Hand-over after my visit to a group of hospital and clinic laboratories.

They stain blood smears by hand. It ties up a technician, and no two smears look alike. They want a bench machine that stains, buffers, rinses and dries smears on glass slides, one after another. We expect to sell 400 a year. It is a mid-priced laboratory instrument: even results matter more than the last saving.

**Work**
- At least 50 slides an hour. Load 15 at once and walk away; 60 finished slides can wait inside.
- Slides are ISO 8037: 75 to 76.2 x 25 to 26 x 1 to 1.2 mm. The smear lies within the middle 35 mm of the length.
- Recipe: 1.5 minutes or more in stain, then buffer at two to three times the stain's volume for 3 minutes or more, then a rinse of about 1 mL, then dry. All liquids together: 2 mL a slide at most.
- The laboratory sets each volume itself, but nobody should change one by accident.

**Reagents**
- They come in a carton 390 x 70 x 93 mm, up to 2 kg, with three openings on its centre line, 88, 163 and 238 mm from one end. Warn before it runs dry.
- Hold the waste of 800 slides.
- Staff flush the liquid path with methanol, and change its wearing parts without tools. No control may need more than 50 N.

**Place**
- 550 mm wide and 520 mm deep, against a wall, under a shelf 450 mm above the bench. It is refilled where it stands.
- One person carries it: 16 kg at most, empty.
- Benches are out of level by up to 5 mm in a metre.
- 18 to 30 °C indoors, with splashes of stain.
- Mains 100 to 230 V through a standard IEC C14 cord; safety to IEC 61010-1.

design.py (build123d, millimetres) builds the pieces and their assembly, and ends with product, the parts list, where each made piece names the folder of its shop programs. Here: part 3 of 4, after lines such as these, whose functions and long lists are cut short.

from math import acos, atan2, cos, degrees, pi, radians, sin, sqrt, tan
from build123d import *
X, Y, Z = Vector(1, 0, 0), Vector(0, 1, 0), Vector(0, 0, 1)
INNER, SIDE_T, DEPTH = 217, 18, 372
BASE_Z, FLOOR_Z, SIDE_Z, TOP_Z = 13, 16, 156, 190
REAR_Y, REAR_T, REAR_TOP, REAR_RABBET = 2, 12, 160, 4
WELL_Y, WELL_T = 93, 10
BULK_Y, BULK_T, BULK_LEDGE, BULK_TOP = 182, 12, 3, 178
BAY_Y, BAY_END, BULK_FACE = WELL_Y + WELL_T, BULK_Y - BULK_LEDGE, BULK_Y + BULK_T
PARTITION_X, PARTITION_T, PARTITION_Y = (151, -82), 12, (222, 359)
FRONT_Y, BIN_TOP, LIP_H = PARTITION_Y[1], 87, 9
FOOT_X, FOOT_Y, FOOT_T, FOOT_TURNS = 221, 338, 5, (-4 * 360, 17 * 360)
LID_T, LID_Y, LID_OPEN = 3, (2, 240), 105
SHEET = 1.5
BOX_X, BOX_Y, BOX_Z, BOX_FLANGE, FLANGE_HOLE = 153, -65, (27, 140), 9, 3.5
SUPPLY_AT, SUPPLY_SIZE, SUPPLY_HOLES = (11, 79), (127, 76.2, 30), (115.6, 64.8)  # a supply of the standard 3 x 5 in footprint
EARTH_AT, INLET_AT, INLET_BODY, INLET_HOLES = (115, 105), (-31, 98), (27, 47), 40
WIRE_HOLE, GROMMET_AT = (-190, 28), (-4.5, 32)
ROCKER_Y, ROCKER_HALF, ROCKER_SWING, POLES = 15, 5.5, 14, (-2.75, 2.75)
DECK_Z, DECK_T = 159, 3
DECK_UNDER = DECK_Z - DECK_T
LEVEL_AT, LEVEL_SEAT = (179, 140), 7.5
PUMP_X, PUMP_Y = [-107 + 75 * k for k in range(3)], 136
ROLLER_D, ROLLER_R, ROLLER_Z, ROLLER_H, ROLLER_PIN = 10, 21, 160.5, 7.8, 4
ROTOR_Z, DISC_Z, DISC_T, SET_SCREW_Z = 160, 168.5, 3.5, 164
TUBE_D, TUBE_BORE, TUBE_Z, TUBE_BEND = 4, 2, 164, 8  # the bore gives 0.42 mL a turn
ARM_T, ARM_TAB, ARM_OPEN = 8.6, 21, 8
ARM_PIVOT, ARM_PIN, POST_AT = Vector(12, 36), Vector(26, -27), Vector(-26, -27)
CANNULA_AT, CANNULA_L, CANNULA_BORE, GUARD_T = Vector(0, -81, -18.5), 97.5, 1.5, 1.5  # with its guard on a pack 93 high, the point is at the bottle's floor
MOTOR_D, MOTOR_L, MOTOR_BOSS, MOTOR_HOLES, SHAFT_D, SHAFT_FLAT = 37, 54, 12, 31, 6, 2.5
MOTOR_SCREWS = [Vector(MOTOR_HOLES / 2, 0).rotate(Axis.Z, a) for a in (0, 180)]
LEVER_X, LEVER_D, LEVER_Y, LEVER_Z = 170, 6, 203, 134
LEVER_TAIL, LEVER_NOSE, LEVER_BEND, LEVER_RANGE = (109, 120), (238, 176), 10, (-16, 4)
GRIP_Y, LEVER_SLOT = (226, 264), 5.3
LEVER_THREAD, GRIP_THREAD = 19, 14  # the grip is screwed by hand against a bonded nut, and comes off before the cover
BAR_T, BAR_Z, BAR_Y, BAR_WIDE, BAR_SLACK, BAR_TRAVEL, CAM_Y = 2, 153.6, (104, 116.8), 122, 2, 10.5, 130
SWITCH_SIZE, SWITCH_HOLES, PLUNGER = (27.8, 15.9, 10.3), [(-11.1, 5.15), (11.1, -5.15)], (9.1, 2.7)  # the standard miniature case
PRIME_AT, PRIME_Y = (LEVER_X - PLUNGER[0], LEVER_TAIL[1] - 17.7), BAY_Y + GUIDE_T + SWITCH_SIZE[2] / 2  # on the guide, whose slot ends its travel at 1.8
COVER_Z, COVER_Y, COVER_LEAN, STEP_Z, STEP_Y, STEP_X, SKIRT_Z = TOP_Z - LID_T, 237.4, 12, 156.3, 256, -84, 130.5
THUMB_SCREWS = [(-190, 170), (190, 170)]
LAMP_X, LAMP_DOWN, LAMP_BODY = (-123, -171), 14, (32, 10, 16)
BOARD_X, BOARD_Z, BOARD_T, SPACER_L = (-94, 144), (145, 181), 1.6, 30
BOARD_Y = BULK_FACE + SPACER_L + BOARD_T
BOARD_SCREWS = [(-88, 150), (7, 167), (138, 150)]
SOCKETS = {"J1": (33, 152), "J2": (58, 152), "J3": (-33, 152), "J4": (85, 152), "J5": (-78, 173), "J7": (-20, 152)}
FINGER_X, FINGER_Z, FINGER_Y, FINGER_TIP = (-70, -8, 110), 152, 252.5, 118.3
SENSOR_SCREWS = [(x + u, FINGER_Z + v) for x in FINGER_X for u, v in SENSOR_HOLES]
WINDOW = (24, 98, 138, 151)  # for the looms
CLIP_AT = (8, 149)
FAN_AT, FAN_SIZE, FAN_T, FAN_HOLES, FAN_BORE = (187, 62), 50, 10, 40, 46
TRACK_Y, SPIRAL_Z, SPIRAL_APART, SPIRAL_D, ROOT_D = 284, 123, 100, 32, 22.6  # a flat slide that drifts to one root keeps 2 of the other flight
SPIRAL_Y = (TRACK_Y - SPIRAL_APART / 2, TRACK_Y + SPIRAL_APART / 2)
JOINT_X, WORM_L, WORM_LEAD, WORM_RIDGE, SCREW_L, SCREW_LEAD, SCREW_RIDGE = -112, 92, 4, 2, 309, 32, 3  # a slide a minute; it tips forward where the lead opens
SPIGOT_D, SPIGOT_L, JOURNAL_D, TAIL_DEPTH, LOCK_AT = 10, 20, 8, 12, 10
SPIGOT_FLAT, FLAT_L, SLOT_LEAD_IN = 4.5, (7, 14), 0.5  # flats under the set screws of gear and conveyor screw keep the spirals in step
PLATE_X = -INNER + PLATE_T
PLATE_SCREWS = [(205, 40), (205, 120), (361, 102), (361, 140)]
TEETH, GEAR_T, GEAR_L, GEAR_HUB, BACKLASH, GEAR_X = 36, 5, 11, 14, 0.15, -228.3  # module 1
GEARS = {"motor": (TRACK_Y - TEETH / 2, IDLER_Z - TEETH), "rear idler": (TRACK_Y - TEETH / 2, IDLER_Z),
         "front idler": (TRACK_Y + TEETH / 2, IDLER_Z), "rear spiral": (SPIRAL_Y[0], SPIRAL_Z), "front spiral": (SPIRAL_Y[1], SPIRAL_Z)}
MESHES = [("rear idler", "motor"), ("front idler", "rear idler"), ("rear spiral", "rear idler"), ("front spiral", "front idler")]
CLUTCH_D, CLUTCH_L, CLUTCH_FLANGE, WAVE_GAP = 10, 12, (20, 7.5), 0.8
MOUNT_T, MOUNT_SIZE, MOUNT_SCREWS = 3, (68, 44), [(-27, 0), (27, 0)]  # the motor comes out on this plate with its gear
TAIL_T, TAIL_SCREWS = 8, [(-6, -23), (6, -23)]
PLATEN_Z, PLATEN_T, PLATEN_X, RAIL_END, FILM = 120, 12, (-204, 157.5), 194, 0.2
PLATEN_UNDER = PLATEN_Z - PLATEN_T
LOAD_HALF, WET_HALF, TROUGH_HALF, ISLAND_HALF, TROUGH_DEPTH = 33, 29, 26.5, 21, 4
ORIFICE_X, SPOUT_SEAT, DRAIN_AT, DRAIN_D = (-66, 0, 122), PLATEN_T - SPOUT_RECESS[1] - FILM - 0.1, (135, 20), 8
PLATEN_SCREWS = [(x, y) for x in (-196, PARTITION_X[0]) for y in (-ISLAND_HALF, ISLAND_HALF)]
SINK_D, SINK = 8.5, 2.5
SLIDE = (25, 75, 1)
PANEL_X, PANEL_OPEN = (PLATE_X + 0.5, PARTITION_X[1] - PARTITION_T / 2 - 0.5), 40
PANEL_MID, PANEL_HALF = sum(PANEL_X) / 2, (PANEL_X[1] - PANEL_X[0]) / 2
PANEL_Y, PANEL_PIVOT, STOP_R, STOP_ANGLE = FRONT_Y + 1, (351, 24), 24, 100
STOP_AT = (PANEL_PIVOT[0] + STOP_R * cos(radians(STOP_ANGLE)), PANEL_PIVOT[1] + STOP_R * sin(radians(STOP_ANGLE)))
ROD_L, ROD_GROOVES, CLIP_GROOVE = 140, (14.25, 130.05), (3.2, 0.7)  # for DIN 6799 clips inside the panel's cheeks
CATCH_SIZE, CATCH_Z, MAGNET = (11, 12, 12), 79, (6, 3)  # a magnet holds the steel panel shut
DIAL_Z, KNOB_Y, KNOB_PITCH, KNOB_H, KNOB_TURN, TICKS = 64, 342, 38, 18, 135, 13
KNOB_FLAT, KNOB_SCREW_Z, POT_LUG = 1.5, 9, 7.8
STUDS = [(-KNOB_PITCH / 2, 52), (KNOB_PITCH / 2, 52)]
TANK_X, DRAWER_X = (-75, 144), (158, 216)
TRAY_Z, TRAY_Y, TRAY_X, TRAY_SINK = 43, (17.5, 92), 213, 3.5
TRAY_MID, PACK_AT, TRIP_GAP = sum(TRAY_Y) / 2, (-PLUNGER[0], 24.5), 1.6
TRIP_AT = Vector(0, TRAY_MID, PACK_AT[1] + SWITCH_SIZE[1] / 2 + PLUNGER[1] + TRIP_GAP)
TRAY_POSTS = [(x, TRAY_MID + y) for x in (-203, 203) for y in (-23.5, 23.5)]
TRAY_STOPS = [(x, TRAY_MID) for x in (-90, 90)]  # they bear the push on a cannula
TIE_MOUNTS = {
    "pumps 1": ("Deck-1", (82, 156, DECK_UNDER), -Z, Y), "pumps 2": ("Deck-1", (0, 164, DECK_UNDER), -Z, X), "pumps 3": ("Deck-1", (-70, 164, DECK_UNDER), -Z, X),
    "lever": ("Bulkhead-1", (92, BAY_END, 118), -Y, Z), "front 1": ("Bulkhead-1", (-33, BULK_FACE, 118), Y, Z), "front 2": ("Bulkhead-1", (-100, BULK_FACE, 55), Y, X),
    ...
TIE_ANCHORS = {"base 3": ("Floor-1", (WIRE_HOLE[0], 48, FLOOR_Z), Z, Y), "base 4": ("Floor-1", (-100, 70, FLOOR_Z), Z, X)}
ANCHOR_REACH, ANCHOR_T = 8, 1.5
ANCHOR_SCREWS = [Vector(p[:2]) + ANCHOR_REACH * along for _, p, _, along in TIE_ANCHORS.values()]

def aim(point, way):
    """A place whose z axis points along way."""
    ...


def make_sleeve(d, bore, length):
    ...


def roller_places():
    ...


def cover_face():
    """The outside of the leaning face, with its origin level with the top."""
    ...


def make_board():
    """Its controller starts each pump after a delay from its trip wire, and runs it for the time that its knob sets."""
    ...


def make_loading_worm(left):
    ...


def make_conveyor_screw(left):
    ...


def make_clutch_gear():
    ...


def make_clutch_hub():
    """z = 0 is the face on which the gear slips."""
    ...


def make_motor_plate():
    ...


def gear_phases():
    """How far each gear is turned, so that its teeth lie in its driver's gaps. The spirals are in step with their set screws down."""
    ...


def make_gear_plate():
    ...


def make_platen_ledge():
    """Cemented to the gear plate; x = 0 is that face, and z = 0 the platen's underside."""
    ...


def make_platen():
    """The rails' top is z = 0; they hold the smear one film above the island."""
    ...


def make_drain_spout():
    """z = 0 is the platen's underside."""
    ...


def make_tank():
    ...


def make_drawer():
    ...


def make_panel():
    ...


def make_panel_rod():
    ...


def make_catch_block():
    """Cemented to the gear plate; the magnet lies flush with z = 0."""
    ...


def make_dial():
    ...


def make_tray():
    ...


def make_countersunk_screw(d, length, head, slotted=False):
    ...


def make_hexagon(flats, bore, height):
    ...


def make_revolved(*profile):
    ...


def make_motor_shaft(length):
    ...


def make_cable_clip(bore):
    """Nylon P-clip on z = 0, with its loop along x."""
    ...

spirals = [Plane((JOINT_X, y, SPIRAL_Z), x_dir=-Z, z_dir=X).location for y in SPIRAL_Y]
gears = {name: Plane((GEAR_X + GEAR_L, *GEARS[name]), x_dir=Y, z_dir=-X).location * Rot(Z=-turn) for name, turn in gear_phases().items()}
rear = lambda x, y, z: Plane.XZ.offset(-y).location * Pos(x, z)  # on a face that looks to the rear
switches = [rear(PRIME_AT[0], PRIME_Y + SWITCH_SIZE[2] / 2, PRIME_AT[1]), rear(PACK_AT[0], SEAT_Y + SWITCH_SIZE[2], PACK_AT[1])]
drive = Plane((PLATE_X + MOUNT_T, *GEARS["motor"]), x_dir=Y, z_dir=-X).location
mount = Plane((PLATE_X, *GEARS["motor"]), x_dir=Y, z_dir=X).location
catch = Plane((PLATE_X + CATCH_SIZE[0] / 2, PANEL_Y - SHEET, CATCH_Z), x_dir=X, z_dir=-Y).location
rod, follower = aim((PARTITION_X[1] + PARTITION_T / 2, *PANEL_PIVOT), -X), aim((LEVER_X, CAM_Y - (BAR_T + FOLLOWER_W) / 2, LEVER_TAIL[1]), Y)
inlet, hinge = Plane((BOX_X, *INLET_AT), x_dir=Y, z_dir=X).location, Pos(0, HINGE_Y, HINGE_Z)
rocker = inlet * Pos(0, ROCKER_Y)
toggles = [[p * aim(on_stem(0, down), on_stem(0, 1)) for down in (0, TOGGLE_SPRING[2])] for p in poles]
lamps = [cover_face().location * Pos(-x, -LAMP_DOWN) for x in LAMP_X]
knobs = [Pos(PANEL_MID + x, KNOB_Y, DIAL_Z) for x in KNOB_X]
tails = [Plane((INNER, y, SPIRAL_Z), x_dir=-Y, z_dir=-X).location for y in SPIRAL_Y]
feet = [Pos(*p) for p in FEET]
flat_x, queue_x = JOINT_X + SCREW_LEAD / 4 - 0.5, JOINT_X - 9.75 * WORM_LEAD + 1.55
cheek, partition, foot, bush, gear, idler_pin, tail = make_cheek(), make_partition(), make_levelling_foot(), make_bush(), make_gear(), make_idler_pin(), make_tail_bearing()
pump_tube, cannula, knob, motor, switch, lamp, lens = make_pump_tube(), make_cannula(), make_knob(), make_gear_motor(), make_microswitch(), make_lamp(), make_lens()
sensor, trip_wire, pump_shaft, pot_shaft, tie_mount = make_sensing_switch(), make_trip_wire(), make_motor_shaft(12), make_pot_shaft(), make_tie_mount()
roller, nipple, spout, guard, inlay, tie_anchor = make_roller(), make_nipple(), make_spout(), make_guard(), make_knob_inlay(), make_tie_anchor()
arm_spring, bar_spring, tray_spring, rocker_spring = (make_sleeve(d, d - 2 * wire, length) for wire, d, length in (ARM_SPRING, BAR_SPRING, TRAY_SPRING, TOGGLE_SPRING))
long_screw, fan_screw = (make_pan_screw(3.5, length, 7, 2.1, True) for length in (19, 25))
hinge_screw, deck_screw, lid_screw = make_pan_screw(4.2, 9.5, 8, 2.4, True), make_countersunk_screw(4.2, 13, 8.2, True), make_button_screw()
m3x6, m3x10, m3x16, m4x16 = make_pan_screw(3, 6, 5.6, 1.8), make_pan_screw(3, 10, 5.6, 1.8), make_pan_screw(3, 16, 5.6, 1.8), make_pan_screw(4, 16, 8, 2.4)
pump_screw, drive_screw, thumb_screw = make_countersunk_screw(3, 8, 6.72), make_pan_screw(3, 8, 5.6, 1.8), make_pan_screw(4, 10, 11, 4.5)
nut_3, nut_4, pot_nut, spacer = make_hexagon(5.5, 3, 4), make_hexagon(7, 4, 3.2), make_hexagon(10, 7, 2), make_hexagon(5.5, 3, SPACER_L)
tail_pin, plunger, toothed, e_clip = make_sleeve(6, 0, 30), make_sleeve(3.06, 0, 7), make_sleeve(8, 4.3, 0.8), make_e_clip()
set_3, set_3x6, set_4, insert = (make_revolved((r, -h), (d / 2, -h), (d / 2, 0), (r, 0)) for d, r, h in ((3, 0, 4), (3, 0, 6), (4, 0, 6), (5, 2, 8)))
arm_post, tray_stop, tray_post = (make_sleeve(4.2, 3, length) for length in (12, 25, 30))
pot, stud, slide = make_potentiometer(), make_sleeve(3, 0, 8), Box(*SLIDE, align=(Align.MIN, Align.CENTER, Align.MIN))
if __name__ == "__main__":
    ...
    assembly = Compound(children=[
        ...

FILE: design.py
        *[rear(x, BULK_Y - SHEET, z) * Rot(Z=80) * thumb_screw for x, z in THUMB_SCREWS],  # Thumb screw
        lamps[0] * lamp,  # Red lamp-1
        lamps[0] * lens,  # Red lens-1
        lamps[1] * lamp,  # Green lamp-1
        lamps[1] * lens,  # Green lens-1
        rear(0, BOARD_Y, 0) * make_board(),  # Control board-1
        *[aim((x, BULK_FACE, z), Y) * spacer for x, z in BOARD_SCREWS],  # Spacer
        *[rear(x, BULK_Y, z) * m3x16 for x, z in BOARD_SCREWS],  # Spacer screw
        *[aim((x, BOARD_Y, z), Y) * m3x6 for x, z in BOARD_SCREWS],  # Board screw
        *[Pos(x, BOARD_Y, FINGER_Z) * sensor for x in FINGER_X],  # Sensing switch
        *[Pos(x, BOARD_Y, FINGER_Z) * trip_wire for x in FINGER_X],  # Trip wire
        *[aim((x, BOARD_Y + 10, z), Y) * m3x16 for x, z in SENSOR_SCREWS],  # Sensing switch screw
        *[rear(x, BOARD_Y - BOARD_T, z) * nut_3 for x, z in SENSOR_SCREWS],  # Sensing switch nut
        Pos(-INNER, 0) * make_gear_plate(),  # Gear plate-1
        *[aim((PLATE_X, y, z), X) * long_screw for y, z in PLATE_SCREWS],  # Plate screw
        Pos(PLATE_X, TRACK_Y, PLATEN_UNDER) * make_platen_ledge(),  # Platen ledge-1
        *[aim((-INNER, y, SPIRAL_Z), X) * bush for y in SPIRAL_Y],  # Bush
        drive * motor,  # Conveyor motor-1
        drive * Rot(Z=-gear_phases()["motor"]) * make_motor_shaft(19),  # Conveyor shaft-1
        mount * make_motor_plate(),  # Motor plate-1
        *[mount * Pos(*s, MOUNT_T) * deck_screw for s in MOUNT_SCREWS],  # Motor plate screw
        *[drive * Pos(s + MOUNT_T * Z) * drive_screw for s in MOTOR_SCREWS],  # Conveyor motor screw, thread lock
        gears["motor"] * make_clutch_hub(),  # Clutch hub-1
        gears["motor"] * aim((SHAFT_FLAT + 6, 0, -CLUTCH_FLANGE[1] / 2), X) * set_3x6,  # Hub set screw, thread lock-1
        gears["motor"] * make_clutch_gear(),  # Clutch gear-1
        gears["motor"] * Pos(0, 0, GEAR_T) * make_sleeve(20, 10.5, 0.5),  # Wave washer-1
        gears["motor"] * Pos(0, 0, GEAR_T + WAVE_GAP) * make_hexagon(16, CLUTCH_D, 5),  # Clutch nut-1
        *[gears[name] * gear for name, _ in MESHES],  # Gear
        *[gears[name] * aim((SHAFT_FLAT + 4, 0, (GEAR_T + GEAR_L) / 2), X) * set_3 for name in ("rear spiral", "front spiral")],  # Gear set screw, thread lock
        *[aim((GEAR_X, *GEARS[name]), X) * idler_pin for name in ("rear idler", "front idler")],  # Idler pin
        spirals[0] * Pos(0, 0, -WORM_L) * make_loading_worm(False),  # Rear loading worm-1
        spirals[1] * Pos(0, 0, -WORM_L) * make_loading_worm(True),  # Front loading worm-1
        spirals[0] * make_conveyor_screw(False),  # Rear conveyor screw-1
        spirals[1] * make_conveyor_screw(True),  # Front conveyor screw-1
        *[p * aim((SPIGOT_FLAT + 6, 0, LOCK_AT), X) * set_4 for p in spirals],  # Spiral set screw, thread lock
        *[p * Pos(0, 0, SCREW_L - TAIL_DEPTH) * tail_pin for p in spirals],  # Tail pin
        *[p * tail for p in tails],  # Tail bearing
        *[p * Pos(*s, TAIL_T) * long_screw for p in tails for s in TAIL_SCREWS],  # Bearing screw
        Pos(0, TRACK_Y, PLATEN_Z) * make_platen(),  # Platen-1
        *[Pos(x, TRACK_Y + y, PLATEN_Z - (SINK if x < 0 else TROUGH_DEPTH)) * long_screw for x, y in PLATEN_SCREWS],  # Platen screw
        Pos(DRAIN_AT[0], TRACK_Y + DRAIN_AT[1], PLATEN_UNDER) * make_drain_spout(),  # Drain spout-1
        Pos(sum(TANK_X) / 2, FRONT_Y, BIN_TOP) * make_tank(),  # Waste tank-1

        Pos(sum(DRAWER_X) / 2, FRONT_Y, BIN_TOP) * make_drawer(),  # Slide drawer-1
        Pos(PANEL_MID, 0) * make_panel(),  # Volume panel-1
        Pos(PANEL_MID, 0) * make_dial(),  # Dial plate-1
        *[aim((PANEL_MID + x, PANEL_Y, z), -Y) * stud for x, z in STUDS],  # Panel stud
        *[aim((PANEL_MID + x, PANEL_Y - 2 * SHEET, z), -Y) * nut_3 for x, z in STUDS],  # Panel nut
        rod * make_panel_rod(),  # Panel rod-1
        *[Plane(rod.position - (z + 0.05) * X, x_dir=Z, z_dir=-X).location * e_clip for z in ROD_GROOVES],  # Rod clip
        aim((PARTITION_X[1] + PARTITION_T / 2, *STOP_AT), X) * make_countersunk_screw(4.2, 19, 8.2, True),  # Stop screw-1
        catch * make_catch_block(),  # Catch block-1
        catch * make_sleeve(MAGNET[0], 0, MAGNET[1]),  # Magnet-1
        *[p * Pos(0, 0, -SHEET) * pot for p in knobs],  # Potentiometer
        *[p * Pos(0, 0, -SHEET) * pot_shaft for p in knobs],  # Potentiometer shaft
        *[p * pot_nut for p in knobs],  # Potentiometer nut
        *[p * Pos(0, 0, 0.5) * knob for p in knobs],  # Knob
        *[p * aim((0, KNOB_FLAT + 6, KNOB_SCREW_Z + 0.5), Y) * set_3x6 for p in knobs],  # Knob set screw
        *[p * Pos(0, 0, KNOB_H - 0.1) * inlay for p in knobs],  # Knob inlay
        Pos() * make_tray(),  # Pack tray-1
        *[Pos(x, y, BASE_Z) * tray_post for x, y in TRAY_POSTS],  # Tray post
        *[Pos(x, y, BASE_Z) * tray_stop for x, y in TRAY_STOPS],  # Tray stop
        aim((TRIP_AT.X, TRIP_AT.Y, TRAY_Z - SHEET), -Z) * make_revolved((1.5, -0.9), (2.1, -0.9), (2.1, 0), (3.15, 0), (3.15, 1.5), (1.5, 1.5)),  # Tray nut-1
        Pos(TRIP_AT + 6 * Z) * set_3x6,  # Trip screw, thread lock-1
        *[Pos(x, y, FLOOR_Z) * tray_spring for x, y in TRAY_POSTS],  # Tray spring
        *[Pos(x, y, TRAY_Z) * m3x6 for x, y in TRAY_POSTS],  # Tray screw
        Plane((CLIP_AT[0], BAY_Y, CLIP_AT[1]), x_dir=-X, z_dir=Y).location * make_cable_clip(3.6),  # Cable clip-1
        rear(CLIP_AT[0], WELL_Y, CLIP_AT[1]) * m4x16,  # Clip screw-1
        aim((CLIP_AT[0], BAY_Y + 2, CLIP_AT[1]), Y) * nut_4,  # Clip nut-1
        *[Plane(p, x_dir=along, z_dir=way).location * tie_mount for _, p, way, along in TIE_MOUNTS.values()],  # Tie mount
        *[Plane(p, x_dir=along, z_dir=way).location * tie_anchor for _, p, way, along in TIE_ANCHORS.values()],  # Tie anchor
        *[Pos(p + (FLOOR_Z + ANCHOR_T) * Z) * m3x10 for p in ANCHOR_SCREWS],  # Tie anchor screw
        *[aim(p + BASE_Z * Z, -Z) * nut_3 for p in ANCHOR_SCREWS],  # Tie anchor nut
        Pos(flat_x, TRACK_Y, PLATEN_Z) * slide,  # Slide-1
        Pos(queue_x, TRACK_Y, PLATEN_Z) * Rot(Y=-90) * slide,  # Slide-2
    ])

    def made(material, finish, *names, **more):
        return {name: {"folder": name.split(",")[0].lower().replace(" ", "_"), "material": material, "finish": finish, **more} for name in names}

    def bought(what, *names, **more):
        return {name: {"bought": what, **more} for name in names}

    def thread(male, d, pitch, start, end):
        return {"male": male, "d": d, "pitch": pitch, "from": list(start), "to": list(end)}

    def screws(kind, d, pitch, length, *names, head=5):
        return bought(kind, *names, material="stainless steel 304", finish=STEEL, grams=round(0.0062 * d**2 * (length + head), 1), threads=[thread(True, d, pitch, (0, 0, 0), (0, 0, -length))])

    def copies(name, *numbers):
        return [f"{name}-{n}" for n in numbers]

    def every(name, count):
        return copies(name, *range(1, count + 1))

    def put(names, way=None, travel=30, **more):
        step = {"put": [names] if isinstance(names, str) else names, **more}
        return {**step, "from": list(way), "travel": travel} if way else step

    def mounts(host):
        """The steps that stick the tie mounts on a piece."""
        return [put(f"Tie mount-{n}", way, 8) for n, (on, _, way, _) in enumerate(TIE_MOUNTS.values(), 1) if on == host]

    def group(name, way, travel, *steps):
        return [{"group": name, "steps": list(steps)}, put("@" + name, way, travel)]

    def joint(name, kind, at, axis, limits=None, on="frame", **more):
        return {"name": name, "type": kind, "on": on, "moves": name, "at": list(at), "axis": list(axis), **({"range": list(limits)} if limits else {}), **more}

    CREAM, BLACK, WHITE, TEAL, STEEL = "#e6e3d9 plastic", "black plastic", "white plastic", "#14607a", "stainless steel"
    PVC, POM, SHEET_AL, BAR_AL = "PVC", "acetal (POM)", "aluminium 5052-H32", "aluminium 6061-T6"
    PUMP_MOTOR, DRIVE_MOTOR = "suppressed gear motor 37 mm, 12 V 2 W, 3.5 rpm, 0.6 Nm", "suppressed gear motor 37 mm, 12 V 1.5 W, 1 rpm, 1.5 Nm"  # the rinse lasts while a slide crosses its ridge
    MICROSWITCH, SENSOR = "miniature changeover microswitch 27.8 x 15.9 x 10.3, 0.5 N, 3 A", "light-action rotary microswitch with trip wire, PCB terminals"
    INLET = "IEC C14 inlet with two-pole switch and 1 A T fuse 5 x 20, 250 V, operating force 5 N, plungers sprung at 0.83 N/mm, free length 8.2"
    POT = "potentiometer 16 mm 10k linear with centre detent"
    CAP_SCREW, PUMP_SCREW, DRIVE_SCREW, ROTOR_SCREW, GEAR_SCREW, HUB_SCREW, SPIRAL_SCREW, TRIP_SCREW = (
        name + " screw, thread lock" for name in ("Cap", "Pump motor", "Conveyor motor", "Rotor set", "Gear set", "Hub set", "Spiral set", "Trip"))  # by a nylon patch
    HOSE = dict(material="silicone", finish="#dfe5dc plastic", tube=TUBE_D, grams=3)
    motor_threads = [thread(False, 3, 0.5, s, s - 7 * Z) for s in MOTOR_SCREWS]
    radial = lambda d, pitch, z, r0, r1: thread(False, d, pitch, (r1, 0, z), (r0, 0, z))
    three, nose = (1, 2, 3), Vector(0, LEVER_NOSE[0] - LEVER_Y, LEVER_NOSE[1] - LEVER_Z)
    pieces = {
        **made(PVC, CREAM, "Drive side", "Drawer side", "Cheek", "Rear wall", "Partition", "Gear plate", "Platen ledge", "Tube guide", "Catch block", "Switch seat"),
        **made(PVC, "#d2d4d0 plastic", "Well wall", "Bulkhead"),
        **made(SHEET_AL, "aluminium", "Floor", "Power box", "Duct", "Deck", "Board cover", "Pack tray", "Dial plate", "Knob inlay", "Motor plate"),
        **made("galvanised steel DX51D", TEAL + " paint", "Volume panel"),
        **made("aluminium 6063-T6", "aluminium", "Front rail"),
        **made("PP", TEAL + " plastic", "Waste tank", "Slide drawer"),
        **made("acrylic", "clear", "Lid"),
        **made("stainless steel 304", "chrome", "Fixed leaf", "Lid leaf"),
        **made("stainless steel 304", STEEL, "Hinge pin", "Release bar", "Arm spring", "Bar spring", "Tray spring"),
        **made("stainless steel 303", STEEL, "Roller pin", "Arm pin", "Post", "Idler pin", "Panel rod"),
        **made("stainless steel 316", STEEL, "Nipple", "Spout", "Cannula", "Guard"),
        **made(POM, BLACK, "Pump arm", "Platen", "Tail bearing", "Lever block", "Lever guide", "Drain spout"),
        **made(POM, WHITE, "Pump cap", "Roller", "Bush"),
        **made(BAR_AL, "#1a1a1a anodised", "Rear loading worm", "Front loading worm", "Rear conveyor screw", "Front conveyor screw"),
        **made("brass C360", "brass", "Gear", "Clutch gear"),
        **made("PA12", BLACK, "Dryer nozzle"),
        **made("stainless steel 303", STEEL, "Clutch hub", threads=[thread(True, CLUTCH_D, 1, (0, 0, GEAR_T - 1), (0, 0, CLUTCH_L)), radial(3, 0.5, -CLUTCH_FLANGE[1] / 2, 3, 10)]),
        **made("FR4", "green", "Control board"),
        **made("ABS", BLACK, "Knob", threads=[thread(False, 3, 0.5, (0, 7, KNOB_SCREW_Z), (0, KNOB_FLAT, KNOB_SCREW_Z))]),
        **made(BAR_AL, "aluminium", "Levelling foot", threads=[thread(True, 6, 1, (0, 0, FOOT_T + 2), (0, 0, 25.7))]),
        **made(PVC, WHITE, "Level housing", threads=[thread(False, 3, 0.5, (0, 0, 0), (0, 0, LEVEL_SEAT))]),
        **made(BAR_AL, "aluminium", "Rotor", threads=[thread(False, 5, 0.8, (0, 0, 16.7), (0, 0, 8.5)), radial(3, 0.5, SET_SCREW_Z - ROTOR_Z, 3, 7)]),
        **made("stainless steel 303", STEEL, CAP_SCREW, threads=[thread(True, 5, 0.8, (0, 0, -1.5), (0, 0, -7.5))]),
        **made("stainless steel 420", "blackened steel", "Lever", threads=[thread(True, 6, 1, nose, nose - LEVER_THREAD * Y)]),
        **made(POM, BLACK, "Lever grip", threads=[thread(False, 6, 1, (0, 0, 0), (0, 0, GRIP_THREAD))]),
        **screws("slotted pan head tapping screw ST3.5 x 19", 3.5, -1.3, 19, "Floor screw", "Block screw", "Guide screw", "Seat screw", "Plate screw", "Bearing screw", "Platen screw"),
        **screws("slotted pan head tapping screw ST3.5 x 25", 3.5, -1.3, 25, "Blower screw"),
        **screws("slotted pan head tapping screw ST2.9 x 9.5", 2.9, -1.1, 9.5, "Rail screw", "Box screw", "Duct screw"),
        **screws("slotted pan head tapping screw ST2.9 x 19", 2.9, -1.1, 19, "Prime switch screw", "Pack switch screw"),
        **screws("slotted pan head tapping screw ST4.2 x 9.5", 4.2, -1.4, 9.5, "Hinge screw", "Tube clip screw"),
        **screws("slotted countersunk tapping screw ST4.2 x 13", 4.2, -1.4, 13, "Deck screw", "Motor plate screw"),
        **screws("slotted countersunk tapping screw ST4.2 x 19", 4.2, -1.4, 19, "Stop screw"),
        **screws("slotted pan head screw M3 x 8", 3, 0.5, 8, DRIVE_SCREW),
        **screws("slotted pan head screw M3 x 6", 3, 0.5, 6, "Supply screw", "Arm screw", "Board screw", "Tray screw"),
        **screws("slotted pan head screw M3 x 10", 3, 0.5, 10, "Inlet screw", "Level screw", "Tie anchor screw"),
        **screws("slotted pan head screw M3 x 16", 3, 0.5, 16, "Spacer screw", "Sensing switch screw"),
        **screws("slotted pan head screw M4 x 16", 4, 0.7, 16, "Clip screw"),
        **screws("slotted cheese head screw M4 x 12", 4, 0.7, 12, "Earth stud"),
        **screws("slotted thumb screw M4 x 10", 4, 0.7, 10, "Thumb screw", head=30),
        **bought("ISO7380 M3x10", "Lid screw", finish="blackened steel"), **bought("ISO10642 M3x8", PUMP_SCREW), **bought("ISO4762 M3x40", "Pivot screw"),
        **bought("ISO10511 M3", "Lid nut", "Inlet nut", "Panel nut", "Pivot nut", "Sensing switch nut", "Tie anchor nut"), **bought("ISO4032 M4", "Earth nut", "Clip nut"), **bought("ISO4032 M6", "Grip nut"),
        **bought("ISO4026 M3x4", ROTOR_SCREW, GEAR_SCREW), **bought("ISO4026 M3x6", "Knob set screw", HUB_SCREW, TRIP_SCREW), **bought("ISO4026 M4x6", SPIRAL_SCREW),
        **bought("ISO2338 6x30", "Tail pin"), **bought("DIN6799 3.2", "Rod clip"), **bought("CLINCH M6", "Foot nut"), **bought("CLINCH M3", "Tray nut"),
        **bought("STANDOFF M3x12", "Arm post"), **bought("STANDOFF M3x25", "Tray stop"), **bought("STANDOFF M3x30", "Tray post"),
        **bought("BEARING 686", "Follower inner ring", "Follower outer ring"), **bought("DIN137 M10", "Wave washer"), **bought("ISO4035 M10x1", "Clutch nut"),
        **bought("MAGNET 6x3", "Magnet"), **bought("FOOT 20x10", "Corner bumper"), **bought("nylon P-clip 5", "Tube clip", finish=WHITE, material="PA6", grams=0.5),
        **bought("slip-in cable grommet, bore 4.5, for 1.5 sheet", "Grommet", material="rubber", finish="black rubber", grams=0.3),
        **bought("STUD M3x8", "Panel stud"), **bought("INSERT M4x8", "Insert"),
        **bought("toothed lock washer DIN 6798 A, M4", "Toothed washer", material="stainless steel 304", finish=STEEL, grams=0.1),
        **bought("hexagon spacer M3 x 30", "Spacer", material="brass C360", finish="brass", grams=5, threads=[thread(False, 3, 0.5, (0, 0, 0), (0, 0, SPACER_L))]),
        **bought("rubber bumper 20 x 13 with M6 stud", "Rubber foot", material="rubber", finish="black rubber", grams=7, threads=[thread(True, 6, 1, (0, 0, BASE_Z), (0, 0, BASE_Z + 8))]),
        **bought(PUMP_MOTOR, "Pump motor", finish=STEEL, grams=180, threads=motor_threads), **bought(PUMP_MOTOR, "Pump shaft", finish=STEEL, grams=5),
        **bought(DRIVE_MOTOR, "Conveyor motor", finish=STEEL, grams=190, threads=motor_threads), **bought(DRIVE_MOTOR, "Conveyor shaft", finish=STEEL, grams=6),
        **bought(MICROSWITCH, "Microswitch", finish=BLACK, grams=6), **bought(MICROSWITCH, "Plunger", finish="red plastic", grams=0.1),
        **bought(SENSOR, "Sensing switch", finish=BLACK, grams=6), **bought(SENSOR, "Trip wire", finish=STEEL, grams=0.3),
        **bought(INLET, "Mains inlet", finish=BLACK, grams=30), **bought(INLET, "Rocker", finish=BLACK, grams=1.5),
        **bought(INLET, "Rocker spring", material="stainless steel 304", finish=STEEL, grams=0.04), **bought(INLET, "Rocker plunger", material="brass C360", finish="brass", grams=0.4),
        **bought(INLET, "Contact blade", material="brass C260", finish="brass", grams=0.08), **bought(INLET, "Fixed contact", material="brass C260", finish="brass", grams=0.03),
        **bought(POT, "Potentiometer", finish="zinc steel", grams=7, threads=[thread(True, 7, 0.75, (0, 0, 0), (0, 0, 4))]), **bought(POT, "Potentiometer shaft", finish="aluminium", grams=2),
        **bought("panel nut M7 x 0.75", "Potentiometer nut", finish="zinc steel", grams=0.7, threads=[thread(False, 7, 0.75, (0, 0, 0), (0, 0, 2))]),
        **bought("snap-in LED panel lamp, red, 12 V 0.2 W", "Red lamp", finish=BLACK, material="PA6", grams=4), **bought("snap-in LED panel lamp, red, 12 V 0.2 W", "Red lens", finish="#c8362f plastic", grams=1),
        **bought("snap-in LED panel lamp, green, 12 V 0.2 W", "Green lamp", finish=BLACK, material="PA6", grams=4), **bought("snap-in LED panel lamp, green, 12 V 0.2 W", "Green lens", finish="#1d5a34 plastic", grams=1),
        **bought("enclosed power supply 3 x 5 in, 100-240 V to 12 V 30 W", "Power supply", finish="aluminium", grams=260,
                 threads=[thread(False, 3, 0.5, (u * SUPPLY_HOLES[0], v * SUPPLY_HOLES[1], 0), (u * SUPPLY_HOLES[0], v * SUPPLY_HOLES[1], 6)) for u in (-0.5, 0.5) for v in (-0.5, 0.5)]),
        **bought("fan 50 x 50 x 10, 12 V 1.2 W", "Blower", finish=BLACK, grams=18),
        **bought("bull's-eye level vial 15 x 8", "Level vial", finish="clear", material="acrylic", grams=1.5),
        **bought("nylon P-clip 3.6", "Cable clip", finish=WHITE, material="PA6", grams=0.5), **bought("self-adhesive cable tie mount 13 x 13", "Tie mount", finish=WHITE, material="PA6", grams=0.4),
        **bought("nylon cable tie mount with a lug for M3", "Tie anchor", finish=WHITE, material="PA6", grams=0.3),
        **bought("silicone pump tube 2 x 4 with one bonded stop", "Pump tube", **HOSE), **bought("silicone tube 2 x 4, cut to length", "Stain tube", "Buffer tube", "Rinse tube", **HOSE),
        **bought("microscope slide 75 x 25 x 1", "Slide", material="soda-lime glass", finish="clear", grams=4.7),
    }

    bodies = {
        "frame": ["Floor-1"],
        "lid": ["Lid-1", "Lid leaf-1", *every("Lid screw", 4), *every("Lid nut", 4)],
        "motor": ["Conveyor shaft-1", "Clutch hub-1", f"{HUB_SCREW}-1", "Clutch gear-1", "Wave washer-1", "Clutch nut-1"], "rear idler": ["Gear-1"], "front idler": ["Gear-2"],
        **{f"{end.lower()} spiral": [f"{end} loading worm-1", f"{end} conveyor screw-1", f"Gear-{n + 2}", f"{GEAR_SCREW}-{n}", f"{SPIRAL_SCREW}-{n}", f"Tail pin-{n}"]
           for n, end in ((1, "Rear"), (2, "Front"))},
        **{f"pump {n}": [*(f"{name}-{n}" for name in ("Pump shaft", "Rotor", ROTOR_SCREW, "Pump cap", CAP_SCREW)),
                         *copies("Roller pin", *range(4 * n - 3, 4 * n + 1))] for n in three},
        **{f"roller {k}": [f"Roller-{k}"] for k in range(1, 13)},
        **{f"arm {n}": [f"Pump arm-{n}", f"Arm pin-{n}"] for n in three},
        **{f"finger {n}": [f"Trip wire-{n}"] for n in three},
        **{f"knob {n}": [f"Knob-{n}", f"Knob set screw-{n}", f"Knob inlay-{n}", f"Potentiometer shaft-{n}"] for n in three},
        **{f"foot {n}": [f"Levelling foot-{n}"] for n in (1, 2)},
        "lever": ["Lever-1", "Lever grip-1", "Grip nut-1", "Follower inner ring-1"], "follower": ["Follower outer ring-1"], "bar": ["Release bar-1"], "prime switch": ["Plunger-1"], "pack switch": ["Plunger-2"],
        "tray": ["Pack tray-1", "Tray nut-1", f"{TRIP_SCREW}-1"], "tank": ["Waste tank-1"], "drawer": ["Slide drawer-1"], "rocker": ["Rocker-1", *every("Rocker spring", 2)],
        **{f"toggle {n}": [f"Rocker plunger-{n}"] for n in (1, 2)},
        "panel": ["Volume panel-1", "Dial plate-1", *every("Panel stud", 2), *every("Panel nut", 2), *every("Potentiometer", 3), *every("Potentiometer nut", 3), "Tie mount-8"],
        "slide": ["Slide-1"], "next slide": ["Slide-2"],
    }
    gear_copy = {name: f"Gear-{n}" if n else "Clutch gear-1" for n, name in enumerate(GEARS)}
    cam = ["Follower outer ring-1", "Release bar-1"]
    clicks = [[f"Rocker plunger-{n}", f"Contact blade-{n}"] for n in (1, 2)]
    joints = [
        joint("lid", "hinge", hinge.position, X, (0, LID_OPEN)),
        *[joint(name, "hinge", (GEAR_X, *GEARS[name]), -X) for name in GEARS],
        *[joint(f"pump {n}", "hinge", (x, PUMP_Y, DECK_Z), Z) for n, x in zip(three, PUMP_X)],
        *[joint(f"roller {4 * n + k}", "hinge", Vector(x, PUMP_Y, ROLLER_Z) + r, Z, on=f"pump {n + 1}") for n, x in enumerate(PUMP_X) for k, r in enumerate(roller_places(), 1)],
        *[joint(f"arm {n}", "hinge", Vector(x, PUMP_Y, DECK_Z) + ARM_PIVOT, Z, (0, ARM_OPEN)) for n, x in zip(three, PUMP_X)],
        *[joint(f"finger {n}", "hinge", (x, BOARD_Y + 8, FINGER_Z), -Y, (0, 30)) for n, x in zip(three, FINGER_X)],
        joint("lever", "hinge", (LEVER_X, LEVER_Y, LEVER_Z), X, LEVER_RANGE, holds_by=cam),
        joint("follower", "hinge", follower.position, Y, on="lever"),
        joint("bar", "slide", (0, PUMP_Y + POST_AT.Y, BAR_Z), X, (0, BAR_TRAVEL)),
        joint("prime switch", "slide", (LEVER_X, PRIME_Y, PRIME_AT[1] + 8), -Z, (0, 2.4)),
        joint("pack switch", "slide", TRIP_AT - 4 * Z, -Z, (0, 2.4)),
        joint("tray", "slide", (0, TRAY_MID, TRAY_Z), -Z, (0, TRAY_SINK), holds_by="load"),
        joint("tank", "slide", (sum(TANK_X) / 2, FRONT_Y, FLOOR_Z), Y, (0, 140), comes_out=True),
        joint("drawer", "slide", (sum(DRAWER_X) / 2, FRONT_Y, FLOOR_Z), Y, (0, 135), comes_out=True),
        joint("panel", "hinge", (PANEL_MID, *PANEL_PIVOT), -X, (0, PANEL_OPEN), holds_by=["Magnet-1", "Volume panel-1"]),
        *[joint(f"knob {n}", "hinge", p.position, -Z, (-KNOB_TURN, KNOB_TURN), on="panel", after={"panel": PANEL_OPEN}) for n, p in zip(three, knobs)],
        # A foot is turned on the bench and raises its own corner; the stainer isn't lifted off for it
        *[joint(f"foot {n + 1}", "screw", feet[n].position + FLOOR_Z * Z, -Z, FOOT_TURNS, pitch=1, comes_out=True, lifted=True) for n in (0, 1)],
        joint("rocker", "hinge", rocker.position, Z, (0, ROCKER_SWING), holds_by=clicks[0]),
        *[joint(f"toggle {n}", "slide", p.position, -Plane(p).z_dir, (0, 1), on="rocker") for n, (_, p) in enumerate(toggles, 1)],
        joint("slide", "slide", (flat_x, TRACK_Y, PLATEN_Z), X, (0, RAIL_END - SLIDE[0] / 2 - flat_x), lifts_off=True),
        joint("next slide", "slide", (queue_x, TRACK_Y, PLATEN_Z), X, (0, 8 * WORM_LEAD), lifts_off=True),
    ]

    order = [
        put("Drive side-1"), put("Cheek-1", X), put("Rear wall-1", X),
        *group("well wall", X, 30, put("Well wall-1"), put("Lever guide-1", Y), put(every("Guide screw", 2), Y),
               put(["Microswitch-1", "Plunger-1"], Y), put(every("Prime switch screw", 2), Y), *mounts("Well wall-1")),
        *group("bulkhead", X, 30, put("Bulkhead-1"), put(every("Insert", 2), -Y), put(every("Nipple", 3), -Y), put("Lever block-1", Y), put(every("Block screw", 2), -Y),
               put(copies("Spacer screw", 1, 3), -Y), *mounts("Bulkhead-1")),
        *group("drawer side", X, 30, put("Drawer side-1"), put("Cheek-2", -X)),
        put("Clip screw-1", -Y), put("Cable clip-1", Y), put("Clip nut-1", Y),
        *group("deck", Z, 110, put("Deck-1"), put(every("Arm post", 3), -Z), put("Release bar-1", -Z), put(every("Post", 5), -Z),
               *[put([f"Pump motor-{n}", f"Pump shaft-{n}"], -Z) for n in three], put(every(PUMP_SCREW, 6), Z),
               *[step for n in three for step in (
                   *group(f"rotor {n}", Z, 30, put(f"Rotor-{n}"), put(copies("Roller", *range(4 * n - 3, 4 * n + 1)), -Z), put(copies("Roller pin", *range(4 * n - 3, 4 * n + 1)), -Z)),
                   put(f"{ROTOR_SCREW}-{n}", X, 25))],
               *[step for n in three for step in group(f"arm {n}", Z, 30, put(f"Pump arm-{n}"), put(f"Arm pin-{n}", -Z))],
               put(every("Arm screw", 3), Z), put(every("Pump cap", 3), Z), put(every(CAP_SCREW, 3), Z), put([*every("Arm spring", 3), "Bar spring-1"], -Z),
               put("Level housing-1", Z), put("Level screw-1", -Z), put("Level vial-1", Z), *mounts("Deck-1")),
        put(every("Deck screw", 4), Z),
        *group("lever", Y, 120, put("Lever-1"), put(["Follower inner ring-1", "Follower outer ring-1"], -Y), put("Grip nut-1", Y)),
        put("Pivot screw-1", -X, 42), put("Pivot nut-1", X, 12), put("Spacer screw-2", -Y, 17), put(every("Spacer", 3), Y),
        put(every("Tube clip", 3), Y), put(every("Tube clip screw", 3), Y),
        *group("transport", -Z, 160, put("Gear plate-1"), put(["Platen ledge-1", "Catch block-1"], X), put("Magnet-1", Y), put(every("Bush", 2), X),
               put(["Rear loading worm-1", "Front loading worm-1"], X), *[put(f"Gear-{n}", -X) for n in range(1, 5)], put(every("Idler pin", 2), -X),
               *[put(f"{GEAR_SCREW}-{n}", Plane(gears[name]).x_dir, 8) for n, name in ((1, "rear spiral"), (2, "front spiral"))],
               put(["Rear conveyor screw-1", "Front conveyor screw-1"], X), put(every(SPIRAL_SCREW, 2), -Z, 12),
               put(every("Tail pin", 2), X), put(every("Tail bearing", 2), X),
               *group("drive", X, 30, put("Motor plate-1"), put(["Conveyor motor-1", "Conveyor shaft-1"], X), put(every(DRIVE_SCREW, 2), -X),
                      put("Clutch hub-1", -X), put(f"{HUB_SCREW}-1", Plane(gears["motor"]).x_dir, 12), put("Clutch gear-1", -X), put("Wave washer-1", -X), put("Clutch nut-1", -X)),
               put(every("Motor plate screw", 2), X, 15)),
        put(every("Plate screw", 4), X, 22), put(every("Bearing screw", 4), -X, 22),
        put("Blower-1", Y), put("Dryer nozzle-1", -Z, 110), put(every("Blower screw", 2), Y),
        *group("floor", -Z, 160, put("Floor-1"), put(every("Foot nut", 2), -Z), put("Foot nut-3", Z), put(every("Tray post", 4) + every("Tray stop", 2), -Z),
               put("Switch seat-1", Z), put(every("Seat screw", 2), -Z), put(["Microswitch-2", "Plunger-2"], Y), put(every("Pack switch screw", 2), Y),
               put(every("Partition", 2), Z), put("Tube guide-1", -Y, 45), put(copies("Floor screw", 7, 8, 9, 10), -Z), *mounts("Partition-2"),
               put(every("Tie anchor", 2), Z), put(every("Tie anchor screw", 2), Z), put(every("Tie anchor nut", 2), -Z)),
        put(copies("Floor screw", 1, 2, 3, 4, 5, 6, 11, 12), -Z), put([*every("Levelling foot", 2), "Rubber foot-1", *every("Corner bumper", 2)], -Z),
        *group("panel", Y, 60, put("Dial plate-1"), *mounts("Dial plate-1"), *[put([f"Potentiometer-{n}", f"Potentiometer shaft-{n}"], -Z) for n in three], put(every("Potentiometer nut", 3), Z),
               put(every("Knob", 3), Z), put(every("Knob set screw", 3), Y), put(every("Knob inlay", 3), Z),
               *group("panel front", Y, 45, put("Volume panel-1"), put(every("Panel stud", 2), Y)), put(every("Panel nut", 2), -Y)),
        put("Panel rod-1", X, 145), put(every("Rod clip", 2), -Z, 12), put("Stop screw-1", X, 20),
        *group("platen", Z, 80, put("Platen-1"), put([*every("Spout", 3), "Drain spout-1"], -Z)), put(every("Platen screw", 4), Z),
        put(["Stain tube-1", "Buffer tube-1", "Rinse tube-1"], in_place="threaded"),
        put("Slide-1", path=[[2, 0, 0], [5.5, 0, 17], [0, 0, 60]]),  # in use the spirals bring it here, when all else is fitted
        {"group": "board", "steps": [put("Control board-1"), *[put([f"Sensing switch-{n}", f"Trip wire-{n}"], Y) for n in three],
                                     put(every("Sensing switch screw", 6), Y), put(every("Sensing switch nut", 6), -Y)]},
        put("@board", path=[[0, 0, 5], [0, 5, 0], [0, 0, 80]]), put(every("Board screw", 3), Y, 10),
        *group("power box", -Y, 60, put("Power box-1"), *mounts("Power box-1"), put("Power supply-1", Y, 70), put(every("Supply screw", 4), -Y), put("Earth stud-1", -Y),
               put("Toothed washer-1", Y, 70), put("Earth nut-1", Y, 70), put("Grommet-1", Y),
               put(["Mains inlet-1", "Rocker-1", *every("Rocker spring", 2), *clicks[0], *clicks[1], *every("Fixed contact", 2)], X),  # one unit, as it is sold
               put(every("Inlet screw", 2), X), put(every("Inlet nut", 2), path=[[-26, 0, 0], [0, 70, 0]]), put("Toothed washer-2", Y, 70), put("Earth nut-2", Y, 70)),
        put(every("Box screw", 4), -Y, 12), put("Duct-1", -Y), put("Duct screw-1", -Y),
        put(every("Tray spring", 4), Z), {"group": "tray", "steps": [put("Pack tray-1"), put("Tray nut-1", -Z), put(f"{TRIP_SCREW}-1", Z)]},
        put("@tray", path=[[0, 0, 25], [0, -3, 0], [0, 0, 140]]), put(every("Tray screw", 4), Z),
        *[step for n in three for step in group(f"cannula {n}", Z, 150, put(f"Cannula-{n}"), put(f"Guard-{n}", Z))],
        put(every("Pump tube", 3), in_place="threaded"),
        *group("cover", Z, 70, put("Board cover-1"), *[put([f"{colour} lamp-1", f"{colour} lens-1"], cover_face().z_dir) for colour in ("Red", "Green")]),
        put(every("Thumb screw", 2), -Y, 12), put("Lever grip-1", Y),
        put("Front rail-1", Y), put(every("Rail screw", 2), Y),
        *group("lid", Z, 50, put("Lid leaf-1"), put("Fixed leaf-1", -Z), put("Hinge pin-1", X, 440), put("Lid-1", Z), put(every("Lid screw", 4), Z), put(every("Lid nut", 4), -Z, 8)),
        put(every("Hinge screw", 5), -Y), put("Waste tank-1", Y, 150), put("Slide drawer-1", Y, 150),
        put("Slide-2", Z, 70),
    ]

    def end(on, by, at, out, row, pitch, **more):
        return {"on": on, "by": by, "at": list(at), "out": list(out), "row": list(row), "pitch": pitch, **more}

    def socket(ref):
        return {ref: {"board": "Control board-1", "ref": ref, "after": "Board screw-1"}}

    def ties(*names, **more):
        return {name: {"tie": f"{piece}-{n}", "at": list(Vector(p) + 5.8 * way), "along": list(along), **more}
                for piece, places in (("Tie mount", TIE_MOUNTS), ("Tie anchor", TIE_ANCHORS))
                for n, (name, (_, p, way, along)) in enumerate(places.items(), 1) if name in names}

    def tabs(n, **more):
        return end(f"Microswitch-{n}", "spade 4.8", (switches[n - 1] * Pos(-SWITCH_SIZE[0] / 2 - 8, 0, SWITCH_SIZE[2] / 2)).position, -X, Z, 6, **more)

    supply_x, inlet_x, window_z = SUPPLY_AT[0] + SUPPLY_SIZE[0] / 2, BOX_X - 24, sum(WINDOW[2:]) / 2
    window = lambda ref: [[SOCKETS[ref][0], y, window_z] for y in (BULK_FACE, BAY_END)]
    harnesses = [
        {"name": "Mains", "after": "Inlet nut-1",
         "ends": {"inlet": end("Mains inlet-1", "spade 4.8", (inlet_x, INLET_AT[0], INLET_AT[1] + 12), -X, Y, 10),
                  "supply": end("Power supply-1", "ferrule", (supply_x, -48, 100), X, Z, 8)},
         "runs": [["inlet", 45, "supply"]],
         "wires": [["L", "inlet.1", "supply.1", "0.75 mm2 brown", 0.75], ["N", "inlet.2", "supply.2", "0.75 mm2 blue", 0.75]]},
        {"name": "Earth", "after": "Inlet nut-1",
         "ends": {"inlet": end("Mains inlet-1", "spade 4.8", (inlet_x, INLET_AT[0], INLET_AT[1] - 16), -X, Y, 10),
                  "stud": end("Earth stud-1", "ring M4", (EARTH_AT[0], BOX_Y + SHEET + 4, EARTH_AT[1]), -Z, Y, 10),
                  "supply": end("Power supply-1", "ferrule", (supply_x, -48, 80), X, Z, 8)},
         "runs": [["inlet", 45, "stud"], ["stud", 45, "supply"]],
         "wires": [["PE", "inlet.1", "stud.1", "0.75 mm2 green-yellow"], ["PE", "stud.1", "supply.1", "0.75 mm2 green-yellow"]]},
        {"name": "Base", "after": "Cable clip-1",  # while the pump bay is open above and below
         "ends": {**socket("J1"), "pack": tabs(2, after="@floor"), "supply": end("Power supply-1", "ferrule", (supply_x, -48, 55), X, Z, 8)},  # the pack's switch on its normally closed tab
         "holds": {**ties("base 1", "base 2", "box 1", "box 2"), **ties("base 3", "base 4", after="@floor"), "fork": {"at": [WIRE_HOLE[0], 78, 26], "along": list(Y)},
                   "clip": {"by": "Cable clip-1", "at": [CLIP_AT[0], BAY_Y + 3.2, CLIP_AT[1] - 10], "along": list(X)}},
         "runs": [["J1", 135, *window("J1"), [20, 160, 140], [22, 118, 139], "clip", 95, "base 1", 125, "base 2", 60, [WIRE_HOLE[0], BAY_Y, WIRE_HOLE[1]], "fork", 32, "base 3", 145,
                   [WIRE_HOLE[0], REAR_Y + REAR_T, WIRE_HOLE[1]], [WIRE_HOLE[0], REAR_Y, WIRE_HOLE[1]], [-170, -4, 31], [-BOX_X, *GROMMET_AT], "box 1", 150, "box 2", 80, "supply"],
                  ["fork", 100, "base 4", 60, "pack"]],
         "wires": [["VIN", "J1.1", "supply.1", "AWG22 red", 0.8], ["GND", "J1.2", "supply.2", "AWG22 black", 0.8],
                   ["+12V", "J1.3", "pack.1", "AWG24 orange", 0.02], ["LOW", "J1.4", "pack.2", "AWG24 grey", 0.02]]},
        {"name": "Pumps", "after": "Tie mount-3",  # tied to the deck on the bench, and lifts out with it
         "ends": {**socket("J2"), **{f"pump {n}": end(f"Pump motor-{n}", "lead", (x, PUMP_Y, DECK_UNDER - MOTOR_L), -Z, X, 3) for n, x in zip(three, PUMP_X)}},
         "holds": ties("pumps 1", "pumps 2", "pumps 3"),
         "runs": [["J2", 85, *window("J2"), "pumps 1", 105, [70, 163, 135], "pumps 2", 75, "pumps 3", 100, "pump 1"], ["pumps 2", 95, "pump 2"], ["pumps 1", 95, "pump 3"]],
         "wires": [wire for n, colour in zip(three, ("violet", "blue", "white")) for wire in (
             ["+12V", f"J2.{2 * n - 1}", f"pump {n}.1", "AWG24 red", 0.2], [f"PUMP{n}", f"J2.{2 * n}", f"pump {n}.2", f"AWG24 {colour}", 0.2])]},
        {"name": "Blower and prime switch", "after": "Blower screw-1",
         "ends": {**socket("J4"), "prime": tabs(1), "blower": end("Blower-1", "lead", (FAN_AT[0] - FAN_SIZE / 2, BULK_FACE + FAN_T / 2, FAN_AT[1] + 12), -X, Z, 2)},
         "holds": ties("lever", "fan"),
         "runs": [["J4", 75, *window("J4"), "lever", 85, "prime"], ["J4", 80, "fan", 55, "blower"]],
         "wires": [["+12V", "J4.1", "blower.1", "AWG24 red", 0.1], ["GND", "J4.2", "blower.2", "AWG24 black", 0.1],
                   ["PRIME", "J4.4", "prime.1", "AWG24 yellow"], ["GND", "J4.5", "prime.2", "AWG24 black"]]},

        {"name": "Front", "after": "Potentiometer nut-1",  # soldered and tied to the dial plate on the bench; the other ties are closed before the platen goes in
         "ends": {**socket("J3"), **socket("J7"), "conveyor": end("Conveyor motor-1", "lead", drive.position + MOTOR_L * X, X, Y, 3, after="Stop screw-1"),
                  **{f"knob {n}": end(f"Potentiometer-{n}", "solder", p.position - (SHEET + 9) * Z, -Z, X, 4) for n, p in zip(three, knobs)}},
         "holds": {**ties("panel"), **ties("front 1", "front 2", "front 3", after="Stop screw-1")},
         "runs": [["J3", 48, "front 1", 105, "front 2", 85, "front 3", 110, "panel", 75, "knob 1"], ["panel", 38, "knob 2"], ["panel", 38, "knob 3"], ["front 2", 100, "conveyor"], ["J7", 52, "front 1"]],
         "wires": [["+12V", "J7.1", "conveyor.1", "AWG24 red", 0.15], ["GND", "J7.2", "conveyor.2", "AWG24 black", 0.15],
                   *[[f"KNOB{n}", f"J3.{n + 2}", f"knob {n}.2", f"AWG26 {colour}"] for n, colour in zip(three, ("violet", "blue", "white"))],
                   *[[net, a, b, f"AWG26 {colour}", 0.002] for net, first, pin, colour in (("+5V", "J3.1", 3, "orange"), ("GND", "J3.2", 1, "black"))
                     for a, b in ((first, f"knob 3.{pin}"), (f"knob 3.{pin}", f"knob 2.{pin}"), (f"knob 2.{pin}", f"knob 1.{pin}"))]]},
        {"name": "Lamps", "after": "Board screw-1",
         "ends": {**socket("J5"), **{colour: end(f"{colour} lamp-1", "spade 2.8", (p * Pos(-8, 0, -LAMP_BODY[2])).position, -cover_face().z_dir, X, 6) for colour, p in zip(("Red", "Green"), lamps)}},
         "runs": [["J5", 70, "Red"], ["J5", 120, "Green"]],
         "wires": [["+12V", "J5.1", "Green.1", "AWG24 green", 0.02], ["GND", "J5.2", "Green.2", "AWG24 black", 0.02],
                   ["LOW", "J5.3", "Red.1", "AWG24 grey", 0.02], ["GND", "J5.4", "Red.2", "AWG24 black", 0.02]]},
    ]

    def act(name, joint, end, grip, at, by, *curve):
        return {"act": name, "joint": joint, "from": 0, "to": end, "grip": grip, "at": list(at), "hold": "Floor-1", "by": by, "curve": list(curve), "source": "worked"}

    grip_at, springs = (LEVER_X, GRIP_Y[1] - 6, LEVER_NOSE[1]), [*every("Arm spring", 3), "Bar spring-1"]
    acts = [
        act("level the stainer", "foot 1", 720, "Levelling foot-1", feet[0].position + Vector(-17, 0, FOOT_T / 2), ["its share of the weight, on its thread and sole"], [0, 130], [720, 130]),
        act("lift the lid", "lid", LID_OPEN, "Lid-1", (0, LID_Y[1] - 0.5, COVER_Z), ["weight"], [0, 1.9], [45, 1.1], [78, 0], [LID_OPEN, -0.9]),
        act("unlock the pumps", "lever", LEVER_RANGE[0], "Lever grip-1", grip_at, [*springs, cam], [0, 0], [-0.3, 5], [-1.8, 6], [-2.1, 29], [-7, 33], [-12, 32], [-14.3, -3], [-16, -3]),
        act("hold an arm open to change its tube", "arm 1", ARM_OPEN, "Pump arm-1", (PUMP_X[0] + 33.5, PUMP_Y - 30, DECK_Z + 17), ["Arm spring-1"], [0, 10], [ARM_OPEN, 15]),
        act("switch on", "rocker", ROCKER_SWING, "Rocker-1", (rocker * Pos(6, 0, 5)).position, [*every("Rocker spring", 2), *clicks], [0, 5.1], [4, 4.7], [8, 0], [10, -2.2], [ROCKER_SWING, -2.4]),
        act("prime", "lever", LEVER_RANGE[1], "Lever grip-1", grip_at, ["Bar spring-1", cam], [0, 0], [0.3, 2.5], [LEVER_RANGE[1], 3.5]),
        {"act": "load a slide", "mate": "slide", "by": ["weight"], "curve": [[0, 0.05], [25, 0.05]], "source": "worked"},
        act("tip out the volume panel", "panel", PANEL_OPEN, "Volume panel-1", (PANEL_MID + KNOB_PITCH / 2, DEPTH - 1, BIN_TOP - 3), ["Magnet-1", "weight"], [0, 5], [1, 1.5], [4, 0], [PANEL_OPEN, -0.8]),
        act("set a volume", "knob 1", KNOB_TURN, "Knob-1", knobs[0].position + Vector(7.5, 0, 10), ["the potentiometer's grease and centre detent"], [0, 25], [8, 10], [KNOB_TURN, 10]),
        act("pull the slide drawer", "drawer", 135, "Slide drawer-1", (sum(DRAWER_X) / 2, DEPTH - 1, BIN_TOP - 6), ["sliding friction on the floor"], [0, 0.4], [135, 0.3]),
        act("pull the waste tank", "tank", 140, "Waste tank-1", (sum(TANK_X) / 2, DEPTH - 1, BIN_TOP - 6), ["sliding friction on the floor"], [0, 0.8], [140, 0.6]),
    ]
    spec = {
        "size": [2 * (INNER + SIDE_T), 434, TOP_Z], "grams": 13700, "volts": 230, "watts": 30, "range_c": [18, 30],
        "mates": [["Rear loading worm-1", "slide slot"]],  # the slot lies between both worms
        "wetted": ["Cannula-1", "Pump tube-1", "Nipple-1", "Stain tube-1", "Spout-1", "Platen-1", "Drain spout-1", "Waste tank-1"], "meets": ["water", "methanol"],
        "work": [{"drive": "lever", "by": "finger", "out": "arm 1", "travel": 6.5}],
        "flows": [{"of": "water", "bar": 0.3, "in": list(Vector(x, PUMP_Y, TUBE_Z + 6 - CANNULA_L) + CANNULA_AT), "out": [orifice, TRACK_Y, PLATEN_Z - 1.5], "bore": 1}
                  for x, orifice in zip(PUMP_X, ORIFICE_X)],
        "loads": [{"on": "Pack tray-1", "newtons": 20, "way": [0, 0, -1]}],
        "acts": acts,
    }

    product = {
        "name": "Automated hematology slide stainer",
        "yearly": 400,
        "pieces": pieces,
        "bodies": bodies,
        "joins": [
            *[[side, part, "glue"] for n, side in ((1, "Drive side-1"), (2, "Drawer side-1")) for part in (f"Cheek-{n}", "Rear wall-1", "Well wall-1", "Bulkhead-1")],
            ["Platen ledge-1", "Gear plate-1", "glue"], ["Catch block-1", "Gear plate-1", "glue"], ["Magnet-1", "Catch block-1", "glue"], ["Level vial-1", "Level housing-1", "glue"],
            *[[f"Tie mount-{n}", host, "glue"] for n, (host, *_) in enumerate(TIE_MOUNTS.values(), 1)],  # by their own acrylic adhesive
            *[[name, "Floor-1", "press"] for name in every("Foot nut", 3) + every("Tray post", 4) + every("Tray stop", 2)], ["Tray nut-1", "Pack tray-1", "press"],
            *[[name, "Bulkhead-1", "press"] for name in every("Insert", 2) + every("Nipple", 3)],  # the inserts are set hot
            *[[name, "Deck-1", "press"] for name in every("Arm post", 3) + every("Post", 5)],
            *[[name, "Gear plate-1", "press"] for name in every("Bush", 2) + every("Idler pin", 2)],
            *[[name, "Platen-1", "press"] for name in [*every("Spout", 3), "Drain spout-1"]],
            *[[name, "Volume panel-1", "press"] for name in every("Panel stud", 2)],
            *[[f"Roller pin-{k + 1}", f"Rotor-{k // 4 + 1}", "press"] for k in range(12)],
            *[[f"Arm pin-{n}", f"Pump arm-{n}", "press"] for n in three], *[[f"Guard-{n}", f"Cannula-{n}", "solder"] for n in three],
            # The hoses are stretched over their stems by a quarter, and pull off by hand
            *[[f"{stem}-{n}", f"Pump tube-{n}", "press"] for n in three for stem in ("Cannula", "Nipple")],
            *[[f"{fitting}-{n}", f"{name} tube-1", "press"] for n, name in zip(three, ("Stain", "Buffer", "Rinse")) for fitting in ("Nipple", "Spout")],
            *[[f"Knob inlay-{n}", f"Knob-{n}", "glue"] for n in three], *[[f"Sensing switch-{n}", "Control board-1", "solder"] for n in three],
            ["Tail pin-1", "Rear conveyor screw-1", "press"], ["Tail pin-2", "Front conveyor screw-1", "press"],
            *[["Tube guide-1", name, "glue"] for name in every("Partition", 2)],
            *[[name, "Floor-1", "glue"] for name in every("Corner bumper", 2)],  # by their own acrylic adhesive
            ["Follower inner ring-1", "Lever-1", "glue"], ["Grip nut-1", "Lever-1", "glue"], ["Clutch nut-1", "Clutch hub-1", "glue"],  # with retaining compound
            *[join for colour in ("Red", "Green") for join in ([f"{colour} lamp-1", "Board cover-1", "snap"], [f"{colour} lens-1", f"{colour} lamp-1", "press"])],  # a lens comes with its lamp
        ],
        "joints": joints,
